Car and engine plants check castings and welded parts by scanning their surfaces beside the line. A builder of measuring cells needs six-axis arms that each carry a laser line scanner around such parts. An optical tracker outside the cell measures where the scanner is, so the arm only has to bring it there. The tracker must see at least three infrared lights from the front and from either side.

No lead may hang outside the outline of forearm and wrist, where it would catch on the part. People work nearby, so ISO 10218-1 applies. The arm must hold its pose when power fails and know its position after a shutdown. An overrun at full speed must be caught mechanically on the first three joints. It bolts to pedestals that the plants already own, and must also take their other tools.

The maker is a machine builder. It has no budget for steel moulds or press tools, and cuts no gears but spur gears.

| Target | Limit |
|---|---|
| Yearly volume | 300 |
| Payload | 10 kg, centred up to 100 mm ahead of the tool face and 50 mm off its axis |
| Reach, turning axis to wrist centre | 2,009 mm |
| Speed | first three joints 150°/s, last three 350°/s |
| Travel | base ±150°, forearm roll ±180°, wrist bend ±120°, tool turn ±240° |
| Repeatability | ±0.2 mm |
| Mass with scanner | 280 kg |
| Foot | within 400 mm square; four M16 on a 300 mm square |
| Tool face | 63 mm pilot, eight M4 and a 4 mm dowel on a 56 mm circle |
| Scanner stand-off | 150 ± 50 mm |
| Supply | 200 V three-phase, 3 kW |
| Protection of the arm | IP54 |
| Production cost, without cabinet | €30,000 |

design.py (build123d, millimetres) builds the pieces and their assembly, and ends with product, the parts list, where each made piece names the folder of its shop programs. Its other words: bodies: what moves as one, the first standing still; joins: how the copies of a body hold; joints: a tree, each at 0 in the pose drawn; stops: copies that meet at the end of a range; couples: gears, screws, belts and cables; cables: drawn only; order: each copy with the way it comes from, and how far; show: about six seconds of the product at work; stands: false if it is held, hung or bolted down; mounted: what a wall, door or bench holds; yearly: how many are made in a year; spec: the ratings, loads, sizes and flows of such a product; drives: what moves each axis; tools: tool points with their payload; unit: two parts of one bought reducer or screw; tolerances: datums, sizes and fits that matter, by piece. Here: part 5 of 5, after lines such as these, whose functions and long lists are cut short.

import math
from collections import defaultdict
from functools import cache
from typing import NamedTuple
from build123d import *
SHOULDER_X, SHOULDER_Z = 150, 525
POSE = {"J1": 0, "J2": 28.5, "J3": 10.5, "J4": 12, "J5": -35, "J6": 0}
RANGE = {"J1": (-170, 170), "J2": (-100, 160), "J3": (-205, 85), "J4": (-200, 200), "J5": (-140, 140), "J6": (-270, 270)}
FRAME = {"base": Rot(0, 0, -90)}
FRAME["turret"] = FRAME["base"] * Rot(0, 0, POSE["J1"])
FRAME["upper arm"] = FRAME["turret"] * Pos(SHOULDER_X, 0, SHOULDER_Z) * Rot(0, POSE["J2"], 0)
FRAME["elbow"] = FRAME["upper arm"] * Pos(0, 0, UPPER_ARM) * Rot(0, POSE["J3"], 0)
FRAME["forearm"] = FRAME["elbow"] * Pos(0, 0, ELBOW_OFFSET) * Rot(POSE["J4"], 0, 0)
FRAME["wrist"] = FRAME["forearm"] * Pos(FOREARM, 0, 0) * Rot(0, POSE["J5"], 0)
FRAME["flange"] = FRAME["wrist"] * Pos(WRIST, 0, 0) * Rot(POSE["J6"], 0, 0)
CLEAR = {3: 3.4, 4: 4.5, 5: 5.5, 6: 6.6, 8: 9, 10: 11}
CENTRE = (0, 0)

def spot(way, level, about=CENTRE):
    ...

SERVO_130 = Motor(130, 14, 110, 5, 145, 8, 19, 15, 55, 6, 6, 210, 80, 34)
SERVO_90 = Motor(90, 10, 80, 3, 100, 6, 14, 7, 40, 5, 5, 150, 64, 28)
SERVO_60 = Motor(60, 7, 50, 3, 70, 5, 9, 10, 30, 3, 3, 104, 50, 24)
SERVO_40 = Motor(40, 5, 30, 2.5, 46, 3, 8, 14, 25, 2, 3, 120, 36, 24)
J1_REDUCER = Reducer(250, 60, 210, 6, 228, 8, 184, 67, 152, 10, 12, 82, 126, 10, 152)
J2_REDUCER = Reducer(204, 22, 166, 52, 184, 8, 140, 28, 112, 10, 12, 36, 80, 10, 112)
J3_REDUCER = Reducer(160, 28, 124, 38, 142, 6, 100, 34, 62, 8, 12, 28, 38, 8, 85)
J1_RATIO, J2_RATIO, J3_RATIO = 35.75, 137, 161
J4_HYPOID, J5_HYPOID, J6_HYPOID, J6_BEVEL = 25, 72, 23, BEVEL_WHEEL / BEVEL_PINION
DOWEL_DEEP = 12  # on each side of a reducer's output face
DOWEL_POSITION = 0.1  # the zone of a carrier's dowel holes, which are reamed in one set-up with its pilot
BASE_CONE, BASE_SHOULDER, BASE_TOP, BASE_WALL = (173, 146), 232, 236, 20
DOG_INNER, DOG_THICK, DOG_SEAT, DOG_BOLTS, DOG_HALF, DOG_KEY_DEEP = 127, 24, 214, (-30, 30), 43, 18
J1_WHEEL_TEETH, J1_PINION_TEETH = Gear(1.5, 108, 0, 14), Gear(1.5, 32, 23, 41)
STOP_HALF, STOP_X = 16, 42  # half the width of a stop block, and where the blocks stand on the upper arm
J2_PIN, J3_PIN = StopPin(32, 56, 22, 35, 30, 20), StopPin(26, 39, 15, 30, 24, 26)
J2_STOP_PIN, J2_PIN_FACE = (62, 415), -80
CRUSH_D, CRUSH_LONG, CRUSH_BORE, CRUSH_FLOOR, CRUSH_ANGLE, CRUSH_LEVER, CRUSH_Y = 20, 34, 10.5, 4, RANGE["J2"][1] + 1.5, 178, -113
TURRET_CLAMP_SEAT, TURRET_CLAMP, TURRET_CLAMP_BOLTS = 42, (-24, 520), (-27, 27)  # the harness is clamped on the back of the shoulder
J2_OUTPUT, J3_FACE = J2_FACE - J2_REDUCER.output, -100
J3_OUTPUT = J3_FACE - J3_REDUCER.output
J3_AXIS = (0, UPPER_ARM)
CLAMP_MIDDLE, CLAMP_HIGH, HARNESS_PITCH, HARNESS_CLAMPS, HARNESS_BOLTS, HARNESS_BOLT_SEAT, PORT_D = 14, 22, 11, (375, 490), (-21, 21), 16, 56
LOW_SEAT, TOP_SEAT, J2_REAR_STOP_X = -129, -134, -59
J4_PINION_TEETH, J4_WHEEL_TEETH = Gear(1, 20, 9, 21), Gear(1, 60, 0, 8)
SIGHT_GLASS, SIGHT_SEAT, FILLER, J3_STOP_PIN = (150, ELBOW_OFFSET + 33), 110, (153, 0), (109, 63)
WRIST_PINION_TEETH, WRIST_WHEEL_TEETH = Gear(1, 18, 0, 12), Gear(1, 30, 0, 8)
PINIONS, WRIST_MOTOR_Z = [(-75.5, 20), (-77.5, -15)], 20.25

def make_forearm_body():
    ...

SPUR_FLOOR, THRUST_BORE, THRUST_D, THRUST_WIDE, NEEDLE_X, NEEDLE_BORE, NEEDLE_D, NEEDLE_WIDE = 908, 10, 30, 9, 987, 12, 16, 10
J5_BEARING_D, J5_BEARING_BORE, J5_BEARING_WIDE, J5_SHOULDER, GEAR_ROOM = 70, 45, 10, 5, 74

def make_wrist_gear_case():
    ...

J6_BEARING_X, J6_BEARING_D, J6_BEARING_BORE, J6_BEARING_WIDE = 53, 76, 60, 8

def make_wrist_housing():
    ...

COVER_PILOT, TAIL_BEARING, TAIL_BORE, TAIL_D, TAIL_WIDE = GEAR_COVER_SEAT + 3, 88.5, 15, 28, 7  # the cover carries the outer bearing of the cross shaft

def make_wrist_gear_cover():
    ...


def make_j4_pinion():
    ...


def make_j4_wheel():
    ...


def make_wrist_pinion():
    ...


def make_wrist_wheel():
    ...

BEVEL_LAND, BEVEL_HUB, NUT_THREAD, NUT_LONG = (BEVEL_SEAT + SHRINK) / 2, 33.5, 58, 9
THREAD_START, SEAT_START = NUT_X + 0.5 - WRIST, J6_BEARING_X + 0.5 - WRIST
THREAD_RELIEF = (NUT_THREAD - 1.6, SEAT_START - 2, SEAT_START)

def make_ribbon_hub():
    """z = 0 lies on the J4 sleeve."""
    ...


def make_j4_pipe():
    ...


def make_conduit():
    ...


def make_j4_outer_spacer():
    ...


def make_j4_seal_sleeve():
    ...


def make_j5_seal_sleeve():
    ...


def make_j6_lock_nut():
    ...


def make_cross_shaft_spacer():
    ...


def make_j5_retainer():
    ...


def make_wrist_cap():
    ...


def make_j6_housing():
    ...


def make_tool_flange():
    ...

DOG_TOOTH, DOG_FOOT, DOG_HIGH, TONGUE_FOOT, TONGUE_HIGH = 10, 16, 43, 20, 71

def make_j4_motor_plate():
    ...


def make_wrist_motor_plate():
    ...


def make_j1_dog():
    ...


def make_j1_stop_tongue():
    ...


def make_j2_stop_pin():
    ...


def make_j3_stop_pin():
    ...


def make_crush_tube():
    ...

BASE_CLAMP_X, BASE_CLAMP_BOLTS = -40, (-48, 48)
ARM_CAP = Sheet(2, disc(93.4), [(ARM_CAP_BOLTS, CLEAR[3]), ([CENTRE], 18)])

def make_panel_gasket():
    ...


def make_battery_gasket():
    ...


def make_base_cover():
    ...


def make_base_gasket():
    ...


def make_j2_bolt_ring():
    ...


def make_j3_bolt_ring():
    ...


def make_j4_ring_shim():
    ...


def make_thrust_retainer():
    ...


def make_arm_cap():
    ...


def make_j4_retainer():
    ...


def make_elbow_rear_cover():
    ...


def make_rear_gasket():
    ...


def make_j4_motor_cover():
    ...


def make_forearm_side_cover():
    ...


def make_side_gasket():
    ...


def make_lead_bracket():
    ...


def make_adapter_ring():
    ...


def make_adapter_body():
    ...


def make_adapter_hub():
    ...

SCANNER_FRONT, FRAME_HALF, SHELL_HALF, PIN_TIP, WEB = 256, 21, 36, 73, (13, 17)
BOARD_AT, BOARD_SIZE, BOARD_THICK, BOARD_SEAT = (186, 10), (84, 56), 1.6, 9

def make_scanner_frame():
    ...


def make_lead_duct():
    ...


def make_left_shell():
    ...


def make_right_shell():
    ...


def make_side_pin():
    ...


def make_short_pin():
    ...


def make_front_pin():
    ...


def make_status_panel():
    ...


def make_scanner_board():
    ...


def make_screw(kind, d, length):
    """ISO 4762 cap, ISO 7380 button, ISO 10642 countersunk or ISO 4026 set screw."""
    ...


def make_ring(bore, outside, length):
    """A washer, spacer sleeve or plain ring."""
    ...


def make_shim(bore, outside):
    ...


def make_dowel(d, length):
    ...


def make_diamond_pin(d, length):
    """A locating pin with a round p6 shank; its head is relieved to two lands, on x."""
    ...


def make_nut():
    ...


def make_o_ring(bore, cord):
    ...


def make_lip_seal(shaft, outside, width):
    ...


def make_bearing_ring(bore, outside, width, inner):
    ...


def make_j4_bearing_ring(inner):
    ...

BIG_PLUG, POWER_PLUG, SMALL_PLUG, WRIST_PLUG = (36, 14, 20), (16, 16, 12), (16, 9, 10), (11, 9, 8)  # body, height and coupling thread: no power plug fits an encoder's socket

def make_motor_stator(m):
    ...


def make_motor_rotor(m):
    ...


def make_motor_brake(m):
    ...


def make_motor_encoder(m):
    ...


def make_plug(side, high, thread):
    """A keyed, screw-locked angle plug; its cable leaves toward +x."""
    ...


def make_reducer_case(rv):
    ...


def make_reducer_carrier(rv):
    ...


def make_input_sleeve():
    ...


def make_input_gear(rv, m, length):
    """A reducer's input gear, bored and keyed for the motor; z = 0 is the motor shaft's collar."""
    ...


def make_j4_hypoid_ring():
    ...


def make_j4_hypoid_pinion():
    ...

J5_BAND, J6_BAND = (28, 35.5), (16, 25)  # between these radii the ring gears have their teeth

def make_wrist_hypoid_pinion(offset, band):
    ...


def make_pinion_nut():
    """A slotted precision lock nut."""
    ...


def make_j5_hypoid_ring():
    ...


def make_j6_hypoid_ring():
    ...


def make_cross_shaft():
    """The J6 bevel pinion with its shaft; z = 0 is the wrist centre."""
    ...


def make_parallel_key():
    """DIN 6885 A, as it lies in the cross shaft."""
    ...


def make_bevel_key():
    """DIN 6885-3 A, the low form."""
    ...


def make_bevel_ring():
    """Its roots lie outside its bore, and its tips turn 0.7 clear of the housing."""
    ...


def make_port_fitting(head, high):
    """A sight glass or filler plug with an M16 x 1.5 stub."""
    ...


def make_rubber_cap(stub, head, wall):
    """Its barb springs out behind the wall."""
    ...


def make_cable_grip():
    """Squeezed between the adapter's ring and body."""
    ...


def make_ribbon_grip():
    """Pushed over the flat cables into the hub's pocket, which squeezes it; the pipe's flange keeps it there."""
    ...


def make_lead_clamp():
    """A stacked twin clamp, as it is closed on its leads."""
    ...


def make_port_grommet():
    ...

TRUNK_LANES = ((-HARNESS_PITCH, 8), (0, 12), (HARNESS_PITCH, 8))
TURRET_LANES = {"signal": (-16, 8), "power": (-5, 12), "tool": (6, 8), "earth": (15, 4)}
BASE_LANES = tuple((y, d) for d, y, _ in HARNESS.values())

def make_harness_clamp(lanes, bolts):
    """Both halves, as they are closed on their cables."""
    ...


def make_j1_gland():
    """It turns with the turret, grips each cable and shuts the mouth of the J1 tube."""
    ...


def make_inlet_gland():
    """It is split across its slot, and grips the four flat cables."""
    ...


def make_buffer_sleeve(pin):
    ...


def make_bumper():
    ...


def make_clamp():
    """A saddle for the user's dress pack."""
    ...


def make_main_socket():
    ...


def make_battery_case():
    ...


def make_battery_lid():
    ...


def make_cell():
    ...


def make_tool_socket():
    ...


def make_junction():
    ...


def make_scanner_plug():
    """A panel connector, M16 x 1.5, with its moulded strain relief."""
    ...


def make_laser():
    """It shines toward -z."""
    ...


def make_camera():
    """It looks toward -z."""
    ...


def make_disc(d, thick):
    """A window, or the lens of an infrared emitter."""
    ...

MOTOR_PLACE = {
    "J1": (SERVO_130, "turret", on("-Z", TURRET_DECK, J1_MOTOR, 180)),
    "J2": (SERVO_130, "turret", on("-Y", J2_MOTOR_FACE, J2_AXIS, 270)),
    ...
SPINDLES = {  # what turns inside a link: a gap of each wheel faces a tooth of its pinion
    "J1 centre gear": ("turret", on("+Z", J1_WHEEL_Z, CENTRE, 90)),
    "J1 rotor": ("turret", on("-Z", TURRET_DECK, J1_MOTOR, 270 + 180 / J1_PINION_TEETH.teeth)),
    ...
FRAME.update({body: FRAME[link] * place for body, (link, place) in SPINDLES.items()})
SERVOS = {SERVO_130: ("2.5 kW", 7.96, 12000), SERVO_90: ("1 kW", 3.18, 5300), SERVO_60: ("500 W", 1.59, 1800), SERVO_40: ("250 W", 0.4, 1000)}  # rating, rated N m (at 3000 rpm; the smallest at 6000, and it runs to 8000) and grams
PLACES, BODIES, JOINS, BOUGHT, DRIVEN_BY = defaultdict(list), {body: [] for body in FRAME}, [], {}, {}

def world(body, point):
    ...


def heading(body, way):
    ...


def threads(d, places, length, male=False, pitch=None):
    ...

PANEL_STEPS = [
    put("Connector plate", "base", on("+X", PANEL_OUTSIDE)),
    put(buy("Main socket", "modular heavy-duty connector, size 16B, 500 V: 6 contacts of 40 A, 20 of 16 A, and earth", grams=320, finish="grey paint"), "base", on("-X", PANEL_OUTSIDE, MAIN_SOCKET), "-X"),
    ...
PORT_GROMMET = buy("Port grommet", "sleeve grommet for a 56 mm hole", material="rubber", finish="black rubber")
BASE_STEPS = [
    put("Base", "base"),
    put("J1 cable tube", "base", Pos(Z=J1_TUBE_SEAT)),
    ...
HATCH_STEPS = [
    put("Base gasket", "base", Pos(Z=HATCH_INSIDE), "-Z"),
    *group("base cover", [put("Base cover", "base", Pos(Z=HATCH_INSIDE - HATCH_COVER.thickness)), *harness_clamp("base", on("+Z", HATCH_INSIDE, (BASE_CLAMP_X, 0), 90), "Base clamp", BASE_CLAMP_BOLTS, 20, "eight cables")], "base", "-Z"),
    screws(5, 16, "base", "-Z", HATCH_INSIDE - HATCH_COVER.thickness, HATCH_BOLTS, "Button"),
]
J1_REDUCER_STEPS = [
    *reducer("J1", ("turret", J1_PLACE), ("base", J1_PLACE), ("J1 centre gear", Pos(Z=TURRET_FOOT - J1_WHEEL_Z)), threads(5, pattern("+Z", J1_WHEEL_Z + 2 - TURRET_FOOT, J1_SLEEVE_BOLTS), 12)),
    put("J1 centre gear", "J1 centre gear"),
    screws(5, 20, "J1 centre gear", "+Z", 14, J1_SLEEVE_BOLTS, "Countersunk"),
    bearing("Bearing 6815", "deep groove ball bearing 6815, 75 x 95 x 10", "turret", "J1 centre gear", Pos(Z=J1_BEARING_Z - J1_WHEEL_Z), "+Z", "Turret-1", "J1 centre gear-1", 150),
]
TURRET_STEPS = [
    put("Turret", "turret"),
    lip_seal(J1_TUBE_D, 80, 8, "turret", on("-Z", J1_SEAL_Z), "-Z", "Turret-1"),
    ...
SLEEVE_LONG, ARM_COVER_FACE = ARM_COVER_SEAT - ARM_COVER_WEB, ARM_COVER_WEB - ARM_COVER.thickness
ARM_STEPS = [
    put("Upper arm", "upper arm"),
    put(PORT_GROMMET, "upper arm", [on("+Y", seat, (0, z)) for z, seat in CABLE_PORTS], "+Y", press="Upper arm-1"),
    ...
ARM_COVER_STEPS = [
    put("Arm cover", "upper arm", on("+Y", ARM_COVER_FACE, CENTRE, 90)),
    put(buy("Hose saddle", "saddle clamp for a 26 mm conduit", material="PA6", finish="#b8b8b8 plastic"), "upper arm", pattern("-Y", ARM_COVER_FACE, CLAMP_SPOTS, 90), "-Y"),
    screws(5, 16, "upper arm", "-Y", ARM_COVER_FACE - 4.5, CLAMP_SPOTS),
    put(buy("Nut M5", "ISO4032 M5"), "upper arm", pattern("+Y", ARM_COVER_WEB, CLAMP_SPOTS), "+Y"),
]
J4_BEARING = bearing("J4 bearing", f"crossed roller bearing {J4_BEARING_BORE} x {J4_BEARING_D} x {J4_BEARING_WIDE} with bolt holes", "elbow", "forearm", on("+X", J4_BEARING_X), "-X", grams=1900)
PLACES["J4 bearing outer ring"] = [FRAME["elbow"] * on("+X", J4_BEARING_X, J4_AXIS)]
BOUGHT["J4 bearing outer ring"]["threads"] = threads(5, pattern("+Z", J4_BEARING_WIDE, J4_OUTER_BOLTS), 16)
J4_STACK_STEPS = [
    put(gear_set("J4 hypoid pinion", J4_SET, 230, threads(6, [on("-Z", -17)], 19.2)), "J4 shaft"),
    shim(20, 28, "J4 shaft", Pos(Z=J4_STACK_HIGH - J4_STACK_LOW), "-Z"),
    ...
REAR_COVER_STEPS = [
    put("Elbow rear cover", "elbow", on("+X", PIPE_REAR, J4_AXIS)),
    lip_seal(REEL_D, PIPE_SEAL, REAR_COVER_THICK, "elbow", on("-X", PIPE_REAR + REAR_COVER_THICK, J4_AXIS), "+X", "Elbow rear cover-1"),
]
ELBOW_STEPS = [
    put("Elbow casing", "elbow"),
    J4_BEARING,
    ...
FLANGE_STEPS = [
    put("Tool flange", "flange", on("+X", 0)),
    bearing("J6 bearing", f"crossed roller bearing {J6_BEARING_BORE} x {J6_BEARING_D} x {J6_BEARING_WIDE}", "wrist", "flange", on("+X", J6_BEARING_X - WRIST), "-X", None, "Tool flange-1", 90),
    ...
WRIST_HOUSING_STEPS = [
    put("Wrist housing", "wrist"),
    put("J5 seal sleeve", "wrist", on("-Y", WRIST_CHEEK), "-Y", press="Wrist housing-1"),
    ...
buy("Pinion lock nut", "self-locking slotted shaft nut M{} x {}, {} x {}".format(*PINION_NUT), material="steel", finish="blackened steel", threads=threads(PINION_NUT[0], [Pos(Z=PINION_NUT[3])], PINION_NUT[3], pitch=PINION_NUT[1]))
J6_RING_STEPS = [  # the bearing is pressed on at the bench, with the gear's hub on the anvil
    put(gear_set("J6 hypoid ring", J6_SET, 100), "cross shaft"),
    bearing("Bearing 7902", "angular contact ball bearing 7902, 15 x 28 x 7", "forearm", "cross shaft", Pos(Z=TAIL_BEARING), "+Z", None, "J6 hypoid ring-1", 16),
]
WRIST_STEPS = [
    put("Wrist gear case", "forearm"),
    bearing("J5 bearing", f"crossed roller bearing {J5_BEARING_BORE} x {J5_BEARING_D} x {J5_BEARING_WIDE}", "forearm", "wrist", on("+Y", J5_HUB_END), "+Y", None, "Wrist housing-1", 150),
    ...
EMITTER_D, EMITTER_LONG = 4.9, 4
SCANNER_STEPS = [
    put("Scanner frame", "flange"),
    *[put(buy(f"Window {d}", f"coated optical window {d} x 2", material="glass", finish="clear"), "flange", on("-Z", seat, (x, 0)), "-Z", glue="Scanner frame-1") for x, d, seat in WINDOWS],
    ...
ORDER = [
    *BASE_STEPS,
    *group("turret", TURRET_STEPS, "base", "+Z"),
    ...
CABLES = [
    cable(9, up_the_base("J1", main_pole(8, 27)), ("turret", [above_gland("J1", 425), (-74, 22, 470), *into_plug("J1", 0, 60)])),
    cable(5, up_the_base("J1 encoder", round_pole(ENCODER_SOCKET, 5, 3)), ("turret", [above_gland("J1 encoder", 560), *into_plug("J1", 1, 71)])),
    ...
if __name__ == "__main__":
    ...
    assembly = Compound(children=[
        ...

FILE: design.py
        *[place * make_j4_pipe() for place in PLACES["J4 pipe"]],  # J4 pipe
        *[place * make_j4_retainer() for place in PLACES["J4 retainer"]],  # J4 retainer
        *[place * make_j4_wheel() for place in PLACES["J4 wheel"]],  # J4 wheel
        *[place * make_j4_motor_plate() for place in PLACES["J4 motor plate"]],  # J4 motor plate
        *[place * make_j4_pinion() for place in PLACES["J4 pinion"]],  # J4 pinion
        *[place * make_elbow_rear_cover() for place in PLACES["Elbow rear cover"]],  # Elbow rear cover
        *[place * make_j4_motor_cover() for place in PLACES["J4 motor cover"]],  # J4 motor cover
        *[place * make_tool_flange() for place in PLACES["Tool flange"]],  # Tool flange
        *[place * make_wrist_housing() for place in PLACES["Wrist housing"]],  # Wrist housing
        *[place * make_cross_shaft_spacer() for place in PLACES["Cross shaft spacer"]],  # Cross shaft spacer
        *[place * make_j6_housing() for place in PLACES["J6 housing"]],  # J6 housing
        *[place * make_wrist_cap() for place in PLACES["Wrist cap"]],  # Wrist cap
        *[place * make_wrist_gear_case() for place in PLACES["Wrist gear case"]],  # Wrist gear case
        *[place * make_j5_retainer() for place in PLACES["J5 retainer"]],  # J5 retainer
        *[place * make_wrist_wheel() for place in PLACES["Wrist wheel"]],  # Wrist wheel
        *[place * make_wrist_gear_cover() for place in PLACES["Wrist gear cover"]],  # Wrist gear cover
        *[place * make_wrist_motor_plate() for place in PLACES["Wrist motor plate"]],  # Wrist motor plate
        *[place * make_wrist_pinion() for place in PLACES["Wrist pinion"]],  # Wrist pinion
        *[place * make_forearm_body() for place in PLACES["Forearm body"]],  # Forearm body
        *[place * make_forearm_side_cover() for place in PLACES["Forearm side cover"]],  # Forearm side cover
        *[place * make_scanner_frame() for place in PLACES["Scanner frame"]],  # Scanner frame
        *[place * make_scanner_board() for place in PLACES["Scanner board"]],  # Scanner board
        *[place * make_status_panel() for place in PLACES["Status panel"]],  # Status panel
        *[place * make_side_pin() for place in PLACES["Side pin"]],  # Side pin
        *[place * make_short_pin() for place in PLACES["Short pin"]],  # Short pin
        *[place * make_front_pin() for place in PLACES["Front pin"]],  # Front pin
        *[place * make_right_shell() for place in PLACES["Right shell"]],  # Right shell
        *[place * make_left_shell() for place in PLACES["Left shell"]],  # Left shell
        *[place * make_adapter_hub() for place in PLACES["Adapter hub"]],  # Adapter hub
        *[place * make_adapter_body() for place in PLACES["Adapter body"]],  # Adapter body
        *[place * make_arm_cap() for place in PLACES["Arm cap"]],  # Arm cap
        *[place * make_adapter_ring() for place in PLACES["Adapter ring"]],  # Adapter ring
        *[place * make_panel_gasket() for place in PLACES["Panel gasket"]],  # Panel gasket
        *[place * make_base_gasket() for place in PLACES["Base gasket"]],  # Base gasket

        *[place * make_base_cover() for place in PLACES["Base cover"]],  # Base cover
        *[place * make_j1_dog() for place in PLACES["J1 dog"]],  # J1 dog
        *[place * make_j2_bolt_ring() for place in PLACES["J2 bolt ring"]],  # J2 bolt ring
        *[place * make_j3_bolt_ring() for place in PLACES["J3 bolt ring"]],  # J3 bolt ring
        *[place * make_j4_outer_spacer() for place in PLACES["J4 outer spacer"]],  # J4 outer spacer
        *[place * make_j4_ring_shim() for place in PLACES["J4 ring shim"]],  # J4 ring shim
        *[place * make_j4_seal_sleeve() for place in PLACES["J4 seal sleeve"]],  # J4 seal sleeve
        *[place * make_j5_seal_sleeve() for place in PLACES["J5 seal sleeve"]],  # J5 seal sleeve
        *[place * make_j6_lock_nut() for place in PLACES["J6 lock nut"]],  # J6 lock nut
        *[place * make_thrust_retainer() for place in PLACES["Thrust retainer"]],  # Thrust retainer
        *[place * make_j1_stop_tongue() for place in PLACES["J1 stop tongue"]],  # J1 stop tongue
        *[place * make_j2_stop_pin() for place in PLACES["J2 stop pin"]],  # J2 stop pin
        *[place * make_j3_stop_pin() for place in PLACES["J3 stop pin"]],  # J3 stop pin
        *[place * make_crush_tube() for place in PLACES["Crush tube"]],  # Crush tube
        *[place * make_ribbon_hub() for place in PLACES["Ribbon hub"]],  # Ribbon hub
        *[place * make_conduit() for place in PLACES["Conduit"]],  # Conduit
        *[place * make_lead_bracket() for place in PLACES["Lead bracket"]],  # Lead bracket
        *[place * make_lead_duct() for place in PLACES["Lead duct"]],  # Lead duct
        *[place * make_battery_gasket() for place in PLACES["Battery gasket"]],  # Battery gasket
        *[place * make_rear_gasket() for place in PLACES["Rear gasket"]],  # Rear gasket
        *[place * make_side_gasket() for place in PLACES["Side gasket"]],  # Side gasket
        *[place * make_reducer_case(J1_REDUCER) for place in PLACES["J1 reducer case"]],  # J1 reducer case
        *[place * make_reducer_carrier(J1_REDUCER) for place in PLACES["J1 reducer carrier"]],  # J1 reducer carrier
        *[place * make_motor_stator(SERVO_130) for place in PLACES["Servo 2.5 kW stator"]],  # Servo 2.5 kW stator
        *[place * make_motor_rotor(SERVO_130) for place in PLACES["Servo 2.5 kW rotor"]],  # Servo 2.5 kW rotor
        *[place * make_motor_brake(SERVO_130) for place in PLACES["Servo 2.5 kW brake"]],  # Servo 2.5 kW brake
        *[place * make_motor_encoder(SERVO_130) for place in PLACES["Servo 2.5 kW encoder"]],  # Servo 2.5 kW encoder
        *[place * make_reducer_case(J2_REDUCER) for place in PLACES["J2 reducer case"]],  # J2 reducer case
        *[place * make_reducer_carrier(J2_REDUCER) for place in PLACES["J2 reducer carrier"]],  # J2 reducer carrier
        *[place * make_motor_stator(SERVO_60) for place in PLACES["Servo 500 W stator"]],  # Servo 500 W stator
        *[place * make_motor_rotor(SERVO_60) for place in PLACES["Servo 500 W rotor"]],  # Servo 500 W rotor
        *[place * make_motor_brake(SERVO_60) for place in PLACES["Servo 500 W brake"]],  # Servo 500 W brake
        *[place * make_motor_encoder(SERVO_60) for place in PLACES["Servo 500 W encoder"]],  # Servo 500 W encoder
        *[place * make_reducer_case(J3_REDUCER) for place in PLACES["J3 reducer case"]],  # J3 reducer case
        *[place * make_reducer_carrier(J3_REDUCER) for place in PLACES["J3 reducer carrier"]],  # J3 reducer carrier
        *[place * make_motor_stator(SERVO_90) for place in PLACES["Servo 1 kW stator"]],  # Servo 1 kW stator
        *[place * make_motor_rotor(SERVO_90) for place in PLACES["Servo 1 kW rotor"]],  # Servo 1 kW rotor
        *[place * make_motor_brake(SERVO_90) for place in PLACES["Servo 1 kW brake"]],  # Servo 1 kW brake
        *[place * make_motor_encoder(SERVO_90) for place in PLACES["Servo 1 kW encoder"]],  # Servo 1 kW encoder
        *[place * make_motor_stator(SERVO_40) for place in PLACES["Servo 250 W stator"]],  # Servo 250 W stator
        *[place * make_motor_rotor(SERVO_40) for place in PLACES["Servo 250 W rotor"]],  # Servo 250 W rotor
        *[place * make_motor_brake(SERVO_40) for place in PLACES["Servo 250 W brake"]],  # Servo 250 W brake
        *[place * make_motor_encoder(SERVO_40) for place in PLACES["Servo 250 W encoder"]],  # Servo 250 W encoder
        *[place * make_main_socket() for place in PLACES["Main socket"]],  # Main socket
        *[place * make_tool_socket() for place in PLACES["Tool socket"]],  # Tool socket
        *[place * make_ring(20, 26, 4) for place in PLACES["Socket nut"]],  # Socket nut
        *[place * make_ring(4.3, 8, 2) for place in PLACES["Earth lug"]],  # Earth lug
        *[place * make_battery_case() for place in PLACES["Battery case"]],  # Battery case
        *[place * make_cell() for place in PLACES["Cell"]],  # Cell
        *[place * make_battery_lid() for place in PLACES["Battery lid"]],  # Battery lid
        *[place * make_input_sleeve() for place in PLACES["J1 reducer input"]],  # J1 reducer input
        *[place * make_plug(*BIG_PLUG) for place in PLACES["Large motor plug"]],  # Large motor plug
        *[place * make_plug(*SMALL_PLUG) for place in PLACES["Small motor plug"]],  # Small motor plug
        *[place * make_input_gear(J2_REDUCER, SERVO_130, 100) for place in PLACES["J2 reducer input"]],  # J2 reducer input
        *[place * make_port_grommet() for place in PLACES["Port grommet"]],  # Port grommet
        *[place * make_bumper() for place in PLACES["Bumper"]],  # Bumper
        *[place * make_clamp() for place in PLACES["Hose saddle"]],  # Hose saddle
        *[place * make_nut() for place in PLACES["Nut M5"]],  # Nut M5
        *[place * make_j4_hypoid_pinion() for place in PLACES["J4 hypoid pinion"]],  # J4 hypoid pinion
        *[place * make_j4_hypoid_ring() for place in PLACES["J4 hypoid ring"]],  # J4 hypoid ring
        *[place * make_port_fitting(22, 3) for place in PLACES["Sight glass"]],  # Sight glass
        *[place * make_port_fitting(20, 4) for place in PLACES["Filler plug"]],  # Filler plug
        *[place * make_input_gear(J3_REDUCER, SERVO_90, 90) for place in PLACES["J3 reducer input"]],  # J3 reducer input
        *[place * make_junction() for place in PLACES["Junction block"]],  # Junction block
        *[place * make_bevel_ring() for place in PLACES["Bevel ring"]],  # Bevel ring
        *[place * make_cross_shaft() for place in PLACES["Cross shaft"]],  # Cross shaft
        *[place * make_parallel_key() for place in PLACES["Parallel key"]],  # Parallel key
        *[place * make_j5_hypoid_ring() for place in PLACES["J5 hypoid ring"]],  # J5 hypoid ring
        *[place * make_wrist_hypoid_pinion(PINIONS[0][1], J5_BAND) for place in PLACES["J5 hypoid pinion"]],  # J5 hypoid pinion
        *[place * make_wrist_hypoid_pinion(PINIONS[1][1], J6_BAND) for place in PLACES["J6 hypoid pinion"]],  # J6 hypoid pinion
        *[place * make_j6_hypoid_ring() for place in PLACES["J6 hypoid ring"]],  # J6 hypoid ring
        *[place * make_disc(16 - 0.1, 2) for place in PLACES["Window 16"]],  # Window 16
        *[place * make_disc(24 - 0.1, 2) for place in PLACES["Window 24"]],  # Window 24
        *[place * make_laser() for place in PLACES["Line laser"]],  # Line laser
        *[place * make_camera() for place in PLACES["Receiver camera"]],  # Receiver camera
        *[place * make_ring(3.2, 6, WEB[0] - BOARD_SEAT) for place in PLACES["Board spacer"]],  # Board spacer
        *[place * make_disc(EMITTER_D, EMITTER_LONG) for place in PLACES["Infrared emitter"]],  # Infrared emitter
        *[place * make_scanner_plug() for place in PLACES["Scanner plug"]],  # Scanner plug
        *[place * make_rubber_cap(18, 22, ARM_CAP.thickness) for place in PLACES["Centre cap"]],  # Centre cap
        *[place * make_harness_clamp(TRUNK_LANES, HARNESS_BOLTS) for place in PLACES["Harness clamp"]],  # Harness clamp
        *[place * make_ring(CLEAR[5], 10, SLEEVE_LONG) for place in PLACES["Cover sleeve"]],  # Cover sleeve
        *[place * make_cable_grip() for place in PLACES["Cable grip"]],  # Cable grip
        *[place * make_harness_clamp(BASE_LANES, BASE_CLAMP_BOLTS) for place in PLACES["Base clamp"]],  # Base clamp
        *[place * make_j1_gland() for place in PLACES["J1 gland"]],  # J1 gland
        *[place * make_inlet_gland() for place in PLACES["Inlet gland"]],  # Inlet gland
        *[place * make_tool_socket() for place in PLACES["Encoder socket"]],  # Encoder socket
        *[place * make_plug(*WRIST_PLUG) for place in PLACES["Wrist motor plug"]],  # Wrist motor plug
        *[place * make_plug(*POWER_PLUG) for place in PLACES["Motor power plug"]],  # Motor power plug
        *[place * make_harness_clamp(tuple(TURRET_LANES.values()), TURRET_CLAMP_BOLTS) for place in PLACES["Turret clamp"]],  # Turret clamp
        *[place * make_lead_clamp() for place in PLACES["Lead clamp"]],  # Lead clamp
        *[place * make_ribbon_grip() for place in PLACES["Ribbon grip"]],  # Ribbon grip
        *[place * make_bevel_key() for place in PLACES["Bevel key"]],  # Bevel key
        *[place * make_buffer_sleeve(J2_PIN) for place in PLACES["J2 buffer sleeve"]],  # J2 buffer sleeve
        *[place * make_buffer_sleeve(J3_PIN) for place in PLACES["Buffer sleeve"]],  # Buffer sleeve
        *[place * make_pinion_nut() for place in PLACES["Pinion lock nut"]],  # Pinion lock nut
        *[place * make_ring(NEEDLE_BORE, NEEDLE_D, NEEDLE_WIDE) for place in PLACES["Needle bearing"]],  # Needle bearing
        *[place * make_bearing_ring(75, 95, 10, False) for place in PLACES["Bearing 6815 outer ring"]],  # Bearing 6815 outer ring
        *[place * make_bearing_ring(75, 95, 10, True) for place in PLACES["Bearing 6815 inner ring"]],  # Bearing 6815 inner ring
        *[place * make_j4_bearing_ring(False) for place in PLACES["J4 bearing outer ring"]],  # J4 bearing outer ring
        *[place * make_j4_bearing_ring(True) for place in PLACES["J4 bearing inner ring"]],  # J4 bearing inner ring
        *[place * make_bearing_ring(20, 42, 12, False) for place in PLACES["Bearing 7004 outer ring"]],  # Bearing 7004 outer ring
        *[place * make_bearing_ring(20, 42, 12, True) for place in PLACES["Bearing 7004 inner ring"]],  # Bearing 7004 inner ring
        *[place * make_bearing_ring(J6_BEARING_BORE, J6_BEARING_D, J6_BEARING_WIDE, False) for place in PLACES["J6 bearing outer ring"]],  # J6 bearing outer ring
        *[place * make_bearing_ring(J6_BEARING_BORE, J6_BEARING_D, J6_BEARING_WIDE, True) for place in PLACES["J6 bearing inner ring"]],  # J6 bearing inner ring
        *[place * make_bearing_ring(12, 24, 6, False) for place in PLACES["Bearing 7901 outer ring"]],  # Bearing 7901 outer ring
        *[place * make_bearing_ring(12, 24, 6, True) for place in PLACES["Bearing 7901 inner ring"]],  # Bearing 7901 inner ring
        *[place * make_bearing_ring(J5_BEARING_BORE, J5_BEARING_D, J5_BEARING_WIDE, False) for place in PLACES["J5 bearing outer ring"]],  # J5 bearing outer ring
        *[place * make_bearing_ring(J5_BEARING_BORE, J5_BEARING_D, J5_BEARING_WIDE, True) for place in PLACES["J5 bearing inner ring"]],  # J5 bearing inner ring
        *[place * make_bearing_ring(TAIL_BORE, TAIL_D, TAIL_WIDE, False) for place in PLACES["Bearing 7902 outer ring"]],  # Bearing 7902 outer ring
        *[place * make_bearing_ring(TAIL_BORE, TAIL_D, TAIL_WIDE, True) for place in PLACES["Bearing 7902 inner ring"]],  # Bearing 7902 inner ring
        *[place * make_bearing_ring(THRUST_BORE, THRUST_D, THRUST_WIDE, False) for place in PLACES["Bearing 7200 outer ring"]],  # Bearing 7200 outer ring
        *[place * make_bearing_ring(THRUST_BORE, THRUST_D, THRUST_WIDE, True) for place in PLACES["Bearing 7200 inner ring"]],  # Bearing 7200 inner ring
        *[place * make_shim(10, 16) for place in PLACES["Shim 10x16"]],  # Shim 10x16
        *[place * make_shim(12, 18) for place in PLACES["Shim 12x18"]],  # Shim 12x18
        *[place * make_shim(20, 28) for place in PLACES["Shim 20x28"]],  # Shim 20x28
        *[place * make_shim(22, 28) for place in PLACES["Shim 22x28"]],  # Shim 22x28
        *[place * make_shim(45, 55) for place in PLACES["Shim 45x55"]],  # Shim 45x55
        *[place * make_shim(56, 70) for place in PLACES["Shim 56x70"]],  # Shim 56x70
        *[place * make_lip_seal(50, 58, 4) for place in PLACES["Lip seal 50x58x4"]],  # Lip seal 50x58x4
        *[place * make_lip_seal(54, 65, 6) for place in PLACES["Lip seal 54x65x6"]],  # Lip seal 54x65x6
        *[place * make_lip_seal(62, 80, 8) for place in PLACES["Lip seal 62x80x8"]],  # Lip seal 62x80x8
        *[place * make_lip_seal(63, 76, 8) for place in PLACES["Lip seal 63x76x8"]],  # Lip seal 63x76x8
        *[place * make_lip_seal(80, 90, 5) for place in PLACES["Lip seal 80x90x5"]],  # Lip seal 80x90x5
        *[place * make_lip_seal(100, 120, 10) for place in PLACES["Lip seal 100x120x10"]],  # Lip seal 100x120x10
        *[place * make_lip_seal(130, 150, 10) for place in PLACES["Lip seal 130x150x10"]],  # Lip seal 130x150x10
        *[place * make_o_ring(32, 1.5) for place in PLACES["O-ring 32x1.5"]],  # O-ring 32x1.5
        *[place * make_o_ring(38, 2) for place in PLACES["O-ring 38x2"]],  # O-ring 38x2
        *[place * make_o_ring(49.5, 1.5) for place in PLACES["O-ring 49.5x1.5"]],  # O-ring 49.5x1.5
        *[place * make_o_ring(52, 1.5) for place in PLACES["O-ring 52x1.5"]],  # O-ring 52x1.5
        *[place * make_o_ring(70, 1.5) for place in PLACES["O-ring 70x1.5"]],  # O-ring 70x1.5
        *[place * make_o_ring(75, 1.5) for place in PLACES["O-ring 75x1.5"]],  # O-ring 75x1.5
        *[place * make_o_ring(76, 1) for place in PLACES["O-ring 76x1"]],  # O-ring 76x1
        *[place * make_o_ring(80, 2) for place in PLACES["O-ring 80x2"]],  # O-ring 80x2
        *[place * make_o_ring(82, 1.5) for place in PLACES["O-ring 82x1.5"]],  # O-ring 82x1.5
        *[place * make_o_ring(112, 1.5) for place in PLACES["O-ring 112x1.5"]],  # O-ring 112x1.5
        *[place * make_o_ring(121, 2) for place in PLACES["O-ring 121x2"]],  # O-ring 121x2
        *[place * make_o_ring(126, 2) for place in PLACES["O-ring 126x2"]],  # O-ring 126x2
        *[place * make_o_ring(163, 2) for place in PLACES["O-ring 163x2"]],  # O-ring 163x2
        *[place * make_o_ring(207, 2) for place in PLACES["O-ring 207x2"]],  # O-ring 207x2
        *[place * make_dowel(3, 10) for place in PLACES["Dowel 3x10"]],  # Dowel 3x10
        *[place * make_dowel(4, 12) for place in PLACES["Dowel 4x12"]],  # Dowel 4x12
        *[place * make_dowel(4, 16) for place in PLACES["Dowel 4x16"]],  # Dowel 4x16
        *[place * make_dowel(4, 24) for place in PLACES["Dowel 4x24"]],  # Dowel 4x24
        *[place * make_dowel(5, 16) for place in PLACES["Dowel 5x16"]],  # Dowel 5x16
        *[place * make_dowel(8, 24) for place in PLACES["Dowel 8x24"]],  # Dowel 8x24
        *[place * make_dowel(10, 24) for place in PLACES["Dowel 10x24"]],  # Dowel 10x24
        *[place * make_dowel(16, 30) for place in PLACES["Dowel 16x30"]],  # Dowel 16x30
        *[place * make_diamond_pin(4, 12) for place in PLACES["Diamond pin 4x12"]],  # Diamond pin 4x12
        *[place * make_diamond_pin(4, 16) for place in PLACES["Diamond pin 4x16"]],  # Diamond pin 4x16
        *[place * make_diamond_pin(5, 16) for place in PLACES["Diamond pin 5x16"]],  # Diamond pin 5x16
        *[place * make_diamond_pin(8, 24) for place in PLACES["Diamond pin 8x24"]],  # Diamond pin 8x24
        *[place * make_diamond_pin(10, 24) for place in PLACES["Diamond pin 10x24"]],  # Diamond pin 10x24
        *[place * make_ring(CLEAR[3], 12, 1.5) for place in PLACES["End washer 12x1.5 M3"]],  # End washer 12x1.5 M3
        *[place * make_ring(CLEAR[6], 26, 3) for place in PLACES["End washer 26x3 M6"]],  # End washer 26x3 M6
        *[place * make_screw("Button", 3, 8) for place in PLACES["Button screw M3x8"]],  # Button screw M3x8
        *[place * make_screw("Button", 4, 10) for place in PLACES["Button screw M4x10"]],  # Button screw M4x10
        *[place * make_screw("Button", 4, 16) for place in PLACES["Button screw M4x16"]],  # Button screw M4x16
        *[place * make_screw("Button", 5, 16) for place in PLACES["Button screw M5x16"]],  # Button screw M5x16
        *[place * make_screw("Cap", 3, 10) for place in PLACES["Cap screw M3x10"]],  # Cap screw M3x10
        *[place * make_screw("Cap", 3, 20) for place in PLACES["Cap screw M3x20"]],  # Cap screw M3x20
        *[place * make_screw("Cap", 4, 6) for place in PLACES["Cap screw M4x6"]],  # Cap screw M4x6
        *[place * make_screw("Cap", 4, 10) for place in PLACES["Cap screw M4x10"]],  # Cap screw M4x10
        *[place * make_screw("Cap", 4, 12) for place in PLACES["Cap screw M4x12"]],  # Cap screw M4x12
        *[place * make_screw("Cap", 4, 16) for place in PLACES["Cap screw M4x16"]],  # Cap screw M4x16
        *[place * make_screw("Cap", 4, 20) for place in PLACES["Cap screw M4x20"]],  # Cap screw M4x20
        *[place * make_screw("Cap", 4, 25) for place in PLACES["Cap screw M4x25"]],  # Cap screw M4x25
        *[place * make_screw("Cap", 4, 30) for place in PLACES["Cap screw M4x30"]],  # Cap screw M4x30
        *[place * make_screw("Cap", 4, 50) for place in PLACES["Cap screw M4x50"]],  # Cap screw M4x50
        *[place * make_screw("Cap", 5, 12) for place in PLACES["Cap screw M5x12"]],  # Cap screw M5x12
        *[place * make_screw("Cap", 5, 16) for place in PLACES["Cap screw M5x16"]],  # Cap screw M5x16
        *[place * make_screw("Cap", 5, 20) for place in PLACES["Cap screw M5x20"]],  # Cap screw M5x20
        *[place * make_screw("Cap", 5, 25) for place in PLACES["Cap screw M5x25"]],  # Cap screw M5x25
        *[place * make_screw("Cap", 5, 30) for place in PLACES["Cap screw M5x30"]],  # Cap screw M5x30
        *[place * make_screw("Cap", 5, 40) for place in PLACES["Cap screw M5x40"]],  # Cap screw M5x40
        *[place * make_screw("Cap", 5, 45) for place in PLACES["Cap screw M5x45"]],  # Cap screw M5x45
        *[place * make_screw("Cap", 5, 90) for place in PLACES["Cap screw M5x90"]],  # Cap screw M5x90
        *[place * make_screw("Cap", 6, 10) for place in PLACES["Cap screw M6x10"]],  # Cap screw M6x10
        *[place * make_screw("Cap", 6, 12) for place in PLACES["Cap screw M6x12"]],  # Cap screw M6x12
        *[place * make_screw("Cap", 6, 16) for place in PLACES["Cap screw M6x16"]],  # Cap screw M6x16
        *[place * make_screw("Cap", 6, 20) for place in PLACES["Cap screw M6x20"]],  # Cap screw M6x20
        *[place * make_screw("Cap", 6, 25) for place in PLACES["Cap screw M6x25"]],  # Cap screw M6x25
        *[place * make_screw("Cap", 6, 30) for place in PLACES["Cap screw M6x30"]],  # Cap screw M6x30
        *[place * make_screw("Cap", 6, 35) for place in PLACES["Cap screw M6x35"]],  # Cap screw M6x35
        *[place * make_screw("Cap", 8, 30) for place in PLACES["Cap screw M8x30"]],  # Cap screw M8x30
        *[place * make_screw("Cap", 8, 35) for place in PLACES["Cap screw M8x35"]],  # Cap screw M8x35
        *[place * make_screw("Cap", 8, 40) for place in PLACES["Cap screw M8x40"]],  # Cap screw M8x40
        *[place * make_screw("Cap", 8, 65) for place in PLACES["Cap screw M8x65"]],  # Cap screw M8x65
        *[place * make_screw("Cap", 10, 25) for place in PLACES["Cap screw M10x25"]],  # Cap screw M10x25
        *[place * make_screw("Cap", 10, 30) for place in PLACES["Cap screw M10x30"]],  # Cap screw M10x30
        *[place * make_screw("Cap", 10, 35) for place in PLACES["Cap screw M10x35"]],  # Cap screw M10x35
        *[place * make_screw("Cap", 10, 45) for place in PLACES["Cap screw M10x45"]],  # Cap screw M10x45
        *[place * make_screw("Countersunk", 3, 8) for place in PLACES["Countersunk screw M3x8"]],  # Countersunk screw M3x8
        *[place * make_screw("Countersunk", 4, 10) for place in PLACES["Countersunk screw M4x10"]],  # Countersunk screw M4x10
        *[place * make_screw("Countersunk", 5, 20) for place in PLACES["Countersunk screw M5x20"]],  # Countersunk screw M5x20
        *[place * make_screw("Set", 6, 6) for place in PLACES["Set screw M6x6"]],  # Set screw M6x6
        *[place * make_screw("Set", 10, 10) for place in PLACES["Set screw M10x10"]],  # Set screw M10x10
    ])

WHITE, DARK, BLACK, SILVER = "#d4d4d4 paint", "#262628 paint", "#161618 paint", "aluminium"
MADE = {
    "Base": ("cast iron", DARK),
    "Turret": ("cast iron", WHITE),
    **dict.fromkeys(["Upper arm", "Elbow casing", "Forearm tube", "Forearm body", "Wrist gear case", "Wrist housing", "Wrist gear cover"], ("aluminium A356", WHITE)),
    **dict.fromkeys(["J1 centre gear", "J1 pinion", "J4 pinion", "J4 wheel", "Wrist pinion", "Wrist wheel"], ("case-hardening steel 16MnCr5", "steel")),
    **dict.fromkeys(["J1 cable tube", "J4 sleeve", "J4 spacer", "J4 outer spacer", "Cross shaft spacer", "J5 retainer", "J6 lock nut"], ("steel C45", "steel")),
    **dict.fromkeys(["J4 seal sleeve", "J5 seal sleeve"], ("case-hardening steel 16MnCr5", "steel")),
    **dict.fromkeys(["J2 bolt ring", "J3 bolt ring"], ("wear steel 450 HB", "zinc steel")),
    **dict.fromkeys(["Panel gasket", "Base gasket", "Battery gasket", "Rear gasket"], ("rubber NBR", "black rubber")),
    "Side gasket": ("foam", "black rubber"),
    "Conduit": ("PVC", "grey plastic"),
    "Lead bracket": ("mild steel S235", "zinc steel"),
    "J1 dog": ("alloy steel 42CrMo4", BLACK),
    "J1 stop tongue": ("structural steel S355", BLACK),
    **dict.fromkeys(["J2 stop pin", "J3 stop pin"], ("alloy steel 42CrMo4", "blackened steel")),  # from bar that is sold quenched and tempered: +QT to EN 10083-3, about 30 HRC
    "Crush tube": ("aluminium 1050-H14", WHITE),
    "J4 ring shim": ("steel DC01", "steel"),
    "Tool flange": ("alloy steel 42CrMo4", "steel"),
    **dict.fromkeys(["Stop block", "Arm cover"], ("mild steel S235", WHITE)),
    **dict.fromkeys(["J4 pipe", "Adapter ring", "Adapter hub", "Scanner frame", "Side pin", "Short pin", "Front pin"], ("aluminium 6061-T6", SILVER)),
    "Wrist cap": ("aluminium 6061-T6", WHITE),
    **dict.fromkeys(["J4 motor plate", "Wrist motor plate"], ("steel C45", WHITE)),  # steel, so that their short blind threads outlast the screws: 19 kN against 14
    **dict.fromkeys(["J6 housing", "Adapter body"], ("aluminium 6061-T6", BLACK)),
    **dict.fromkeys(["Connector plate", "Base cover"], ("mild steel S235", DARK)),
    **dict.fromkeys(["Cable plate", "J4 motor cover", "Forearm side cover"], ("steel DC01", WHITE)),
    "J4 retainer": ("mild steel S235", "steel"),
    "Thrust retainer": ("wear steel 450 HB", "steel"),
    **dict.fromkeys(["Arm cap", "Elbow rear cover"], ("aluminium 5052-H32", WHITE)),
    **dict.fromkeys(["Left shell", "Right shell", "Lead duct", "Ribbon hub"], ("PA12", "#232325 plastic")),
    "Status panel": ("acrylic", "black plastic"),  # smoked, so that the lamps show through
    "Scanner board": ("FR4", "green"),
}
PIECES = {name: {"folder": name.lower().replace(" ", "_"), "material": material, "finish": finish} for name, (material, finish) in MADE.items()}
PIECES["Tool flange"]["threads"] = threads(NUT_THREAD, [Pos(Z=THREAD_RELIEF[1])], THREAD_RELIEF[1] - THREAD_START, True)
PIECES["J6 lock nut"]["threads"] = threads(NUT_THREAD, [Pos(Z=NUT_LONG)], NUT_LONG)

LINKS = list(FRAME)[:7]
AXES = {"J1": "+Z", "J2": "+Y", "J3": "+Y", "J4": "+X", "J5": "+Y", "J6": "+X"}
spur = lambda wheel, pinion: -wheel.teeth / pinion.teeth
J1_SPUR, J4_SPUR, WRIST_SPUR = spur(J1_WHEEL_TEETH, J1_PINION_TEETH), spur(J4_WHEEL_TEETH, J4_PINION_TEETH), spur(WRIST_WHEEL_TEETH, WRIST_PINION_TEETH)
GEARING = {  # ratio, efficiency, the amplifier's peak over rated torque, and degrees a second at the joint
    "J1": (J1_RATIO * J1_SPUR, 0.82, 2.5, 195),
    "J2": (J2_RATIO, 0.85, 2.5, 175),
    "J3": (J3_RATIO, 0.8, 2.5, 180),
    "J4": (J4_HYPOID * J4_SPUR, 0.55, 2.5, 400),
    "J5": (J5_HYPOID * WRIST_SPUR, 0.63, 2.5, 400),
    "J6": (J6_BEVEL * J6_HYPOID * WRIST_SPUR, 0.7, 2, 600),
}


def drive(axis):
    ratio, efficiency, peak, speed = GEARING[axis]
    rated = math.floor(SERVOS[MOTOR_PLACE[axis][0]][1] * abs(ratio) * efficiency)
    return {"joint": axis, "by": DRIVEN_BY[axis], "rated": rated, "peak": peak * rated, "speed": speed, "brake": True, **({"with": "J5"} if axis == "J6" else {})}


def on_buffer(pin, buffer, block_x):
    """The angle between the upper arm's x and a stop pin, as its buffer meets the outer flank of a block."""
    return math.degrees(math.acos((block_x + math.copysign(STOP_HALF + buffer / 2, block_x)) / math.hypot(*pin)))


def dowel_holes(rv, way, level, about=CENTRE):
    return [{"at": [round(v, 3) for v in spot(way, level - DOWEL_DEEP / 2, at)], "position": DOWEL_POSITION} for at in rv.dowels(about)]


bearing_of = lambda pin: math.degrees(math.atan2(pin[1], pin[0])) % 360
J2_PIN_AT = (J2_STOP_PIN[0] - SHOULDER_X, J2_STOP_PIN[1] - SHOULDER_Z)
J1_STOP = 180 - 2 * math.degrees(math.atan(DOG_TOOTH / DOG_INNER))

HARD_STOPS = [  # one or two degrees beyond the controller's range
    ("J1", -J1_STOP, "J1 dog-1", "J1 stop tongue-1"),
    ("J1", J1_STOP, "J1 dog-1", "J1 stop tongue-1"),
    ("J2", on_buffer(J2_PIN_AT, J2_PIN.buffer, J2_REAR_STOP_X) - bearing_of(J2_PIN_AT), "Stop block-2", "J2 buffer sleeve-1"),
    ("J2", CRUSH_ANGLE, "Stop block-1", "Crush tube-1"),
    ("J3", bearing_of(J3_STOP_PIN) + on_buffer(J3_STOP_PIN, J3_PIN.buffer, -STOP_X) - 360, "Buffer sleeve-1", "Stop block-4"),
    ("J3", bearing_of(J3_STOP_PIN) + on_buffer(J3_STOP_PIN, J3_PIN.buffer, STOP_X), "Buffer sleeve-1", "Stop block-3"),
]

product = {
    "name": "Six-axis hollow-wrist arm with laser line scanner",
    "yearly": 300,
    "pieces": {**PIECES, **{name: {key: fact for key, fact in facts.items() if fact} for name, facts in BOUGHT.items()}},
    "bodies": BODIES,
    # Bearings, lip seals, keys and dowels are drawn at their nominal size on the side that is bought; their k5, m6 or rubber oversize makes the press
    "joins": JOINS,
    # The controller keeps the ranges; it also narrows J3 by the angle of J2, so that the wrist never meets the base or the floor
    "joints": [
        *[{"name": axis, "type": "hinge", "on": parent, "moves": link, "at": world(link, (0, 0, 0)), "axis": heading(link, way), "range": [end - POSE[axis] for end in RANGE[axis]]} for (axis, way), parent, link in zip(AXES.items(), LINKS, LINKS[1:])],
        *[{"name": body, "type": "hinge", "on": link, "moves": body, "at": world(body, (0, 0, 0)), "axis": heading(body, "+Z")} for body, (link, _) in SPINDLES.items()],
    ],
    "stops": [{"joint": axis, "at": round(angle - POSE[axis], 2), "between": pair} for axis, angle, *pair in HARD_STOPS],
    "couples": [
        {"follows": "J1 centre gear", "drive": "J1", "ratio": -J1_RATIO, "between": ["J1 reducer input-1", "J1 reducer carrier-1"], "unit": True},
        {"follows": "J1 rotor", "drive": "J1 centre gear", "ratio": -J1_SPUR, "between": ["J1 pinion-1", "J1 centre gear-1"]},
        {"follows": "J2 rotor", "drive": "J2", "ratio": -J2_RATIO, "between": ["J2 reducer input-1", "J2 reducer carrier-1"], "unit": True},
        {"follows": "J3 rotor", "drive": "J3", "ratio": J3_RATIO, "between": ["J3 reducer input-1", "J3 reducer carrier-1"], "unit": True},
        # The hypoid "units" are loose pairs of gears, cut to the data in their names and lapped together by a gear cutter; a shim behind each gear sets the mesh. They are drawn without teeth
        {"follows": "J4 shaft", "drive": "J4", "ratio": J4_HYPOID, "between": ["J4 hypoid pinion-1", "J4 hypoid ring-1"], "unit": True},
        {"follows": "J4 rotor", "drive": "J4 shaft", "ratio": J4_SPUR, "between": ["J4 pinion-1", "J4 wheel-1"]},
        {"follows": "J5 shaft", "drive": "J5", "ratio": J5_HYPOID, "between": ["J5 hypoid pinion-1", "J5 hypoid ring-1"], "unit": True},
        {"follows": "J5 rotor", "drive": "J5 shaft", "ratio": WRIST_SPUR, "between": ["Wrist pinion-1", "Wrist wheel-1"]},
        {"follows": "cross shaft", "drive": "J6", "ratio": -J6_BEVEL, "between": ["Cross shaft-1", "Bevel ring-1"]},
        # This shaft also turns when J5 does, by the same ratio; the controller makes up for it
        {"follows": "J6 shaft", "drive": "cross shaft", "ratio": J6_HYPOID, "between": ["J6 hypoid pinion-1", "J6 hypoid ring-1"], "unit": True},
        {"follows": "J6 rotor", "drive": "J6 shaft", "ratio": WRIST_SPUR, "between": ["Wrist pinion-2", "Wrist wheel-2"]},
    ],
    "drives": [drive(axis) for axis in AXES],
    "tools": [{"on": "Tool flange-1", "at": world("flange", (0, 0, 0)), "payload_kg": 10}],
    # Supply, all from the cabinet, and the scanner's from its own controller:
    #   Main socket, 26 contacts and earth. 200 V three-phase from six servo amplifiers: J1 and J2 10 A (25 A peak) on the six of 40 A;
    #   J3 5 A (13 A), J4 3 A (8 A), J5 and J6 1.6 A (4 A) on twelve of 16 A; 24 V 3 A from six brake outputs, with two returns, on the other eight.
    #   The two-channel stop button cuts both rails, and the brakes fall in.
    #   Encoder socket, 19 contacts: a data pair for each of the six absolute encoders, three pairs for 5 V 1.5 A, and the screen.
    #   Four D cells keep the encoders alive at 6 V; their lead joins the encoder leads behind this socket.
    #   Tool socket: 24 V 0.5 A and data for the scanner; its board makes 5 V for laser, camera, markers and status lamps.
    # J1 and J2 have a power and an encoder lead each from the sockets. A power and a signal trunk run to the junction block, which feeds
    # J3 and J4 by two leads each, and J5 and J6 by two flat cables each (10 x 2.5: three phases, earth and brake; a screened one for the encoder),
    # which go on as round tails from the grip on the turning side of J4. Power plugs are M20 (J1 to J3) or M12 of 630 V 8 A, encoder plugs M10 or M8.
    # The harness is clamped on both sides of each joint. Earth wires run from the stud on the connector plate to the base and to the
    # upper arm, on bare seats; each power lead carries an earth core to its motor's case, and so to the link that the motor is bolted to.
    # Each marker pin has a lead of four cores, so that its three emitters are fired one by one.
    "cables": CABLES,
    # The reducers' screws are of class 10.9: 30 kN each on J2 and 24 kN on J3 hold 1.3 times the peak torque by friction, beside the dowels.
    # Screws are set with thread locker, and port screws with thread sealant. The flat joints of the oil and grease rooms that have no O-ring
    # (cable tube, J4 bearing and sleeve stack, J4 and wrist motor plates), the pipe's shoulder, both ends of the forearm body and the inlet gland take flange sealant.
    # None of these is drawn
    # Each grommet, grip and clamp is put on here, but goes round its cables as the harness is drawn in
    "order": ORDER,
    "tolerances": {
        "Base": {"features": dowel_holes(J1_REDUCER, "+Z", BASE_TOP)},
        "Upper arm": {"features": dowel_holes(J2_REDUCER, "+Y", J2_OUTPUT) + dowel_holes(J3_REDUCER, "+Y", J3_OUTPUT, J3_AXIS)},
    },
    "show": [
        {"move": {"J1": -25, "J2": 8, "J3": 6, "J4": -12, "J5": -8}, "seconds": 1},
        {"move": {"J1": 25, "J6": 15}, "seconds": 1.6, "steady": True},
        {"move": {"J1": 10, "J2": -12, "J3": 22, "J4": 60, "J5": 75, "J6": -140}, "seconds": 1.2},
        {"move": {"J1": -10, "J2": 4, "J3": -6, "J4": -60, "J5": 70, "J6": 140}, "seconds": 1.6},
        {"move": dict.fromkeys(AXES, 0), "seconds": 1},
    ],
    "spec": {"grams": 252000, "volts": 200, "watts": 3000, "ip": 54},
    "stands": False,
    "mounted": ["Base-1"],
}
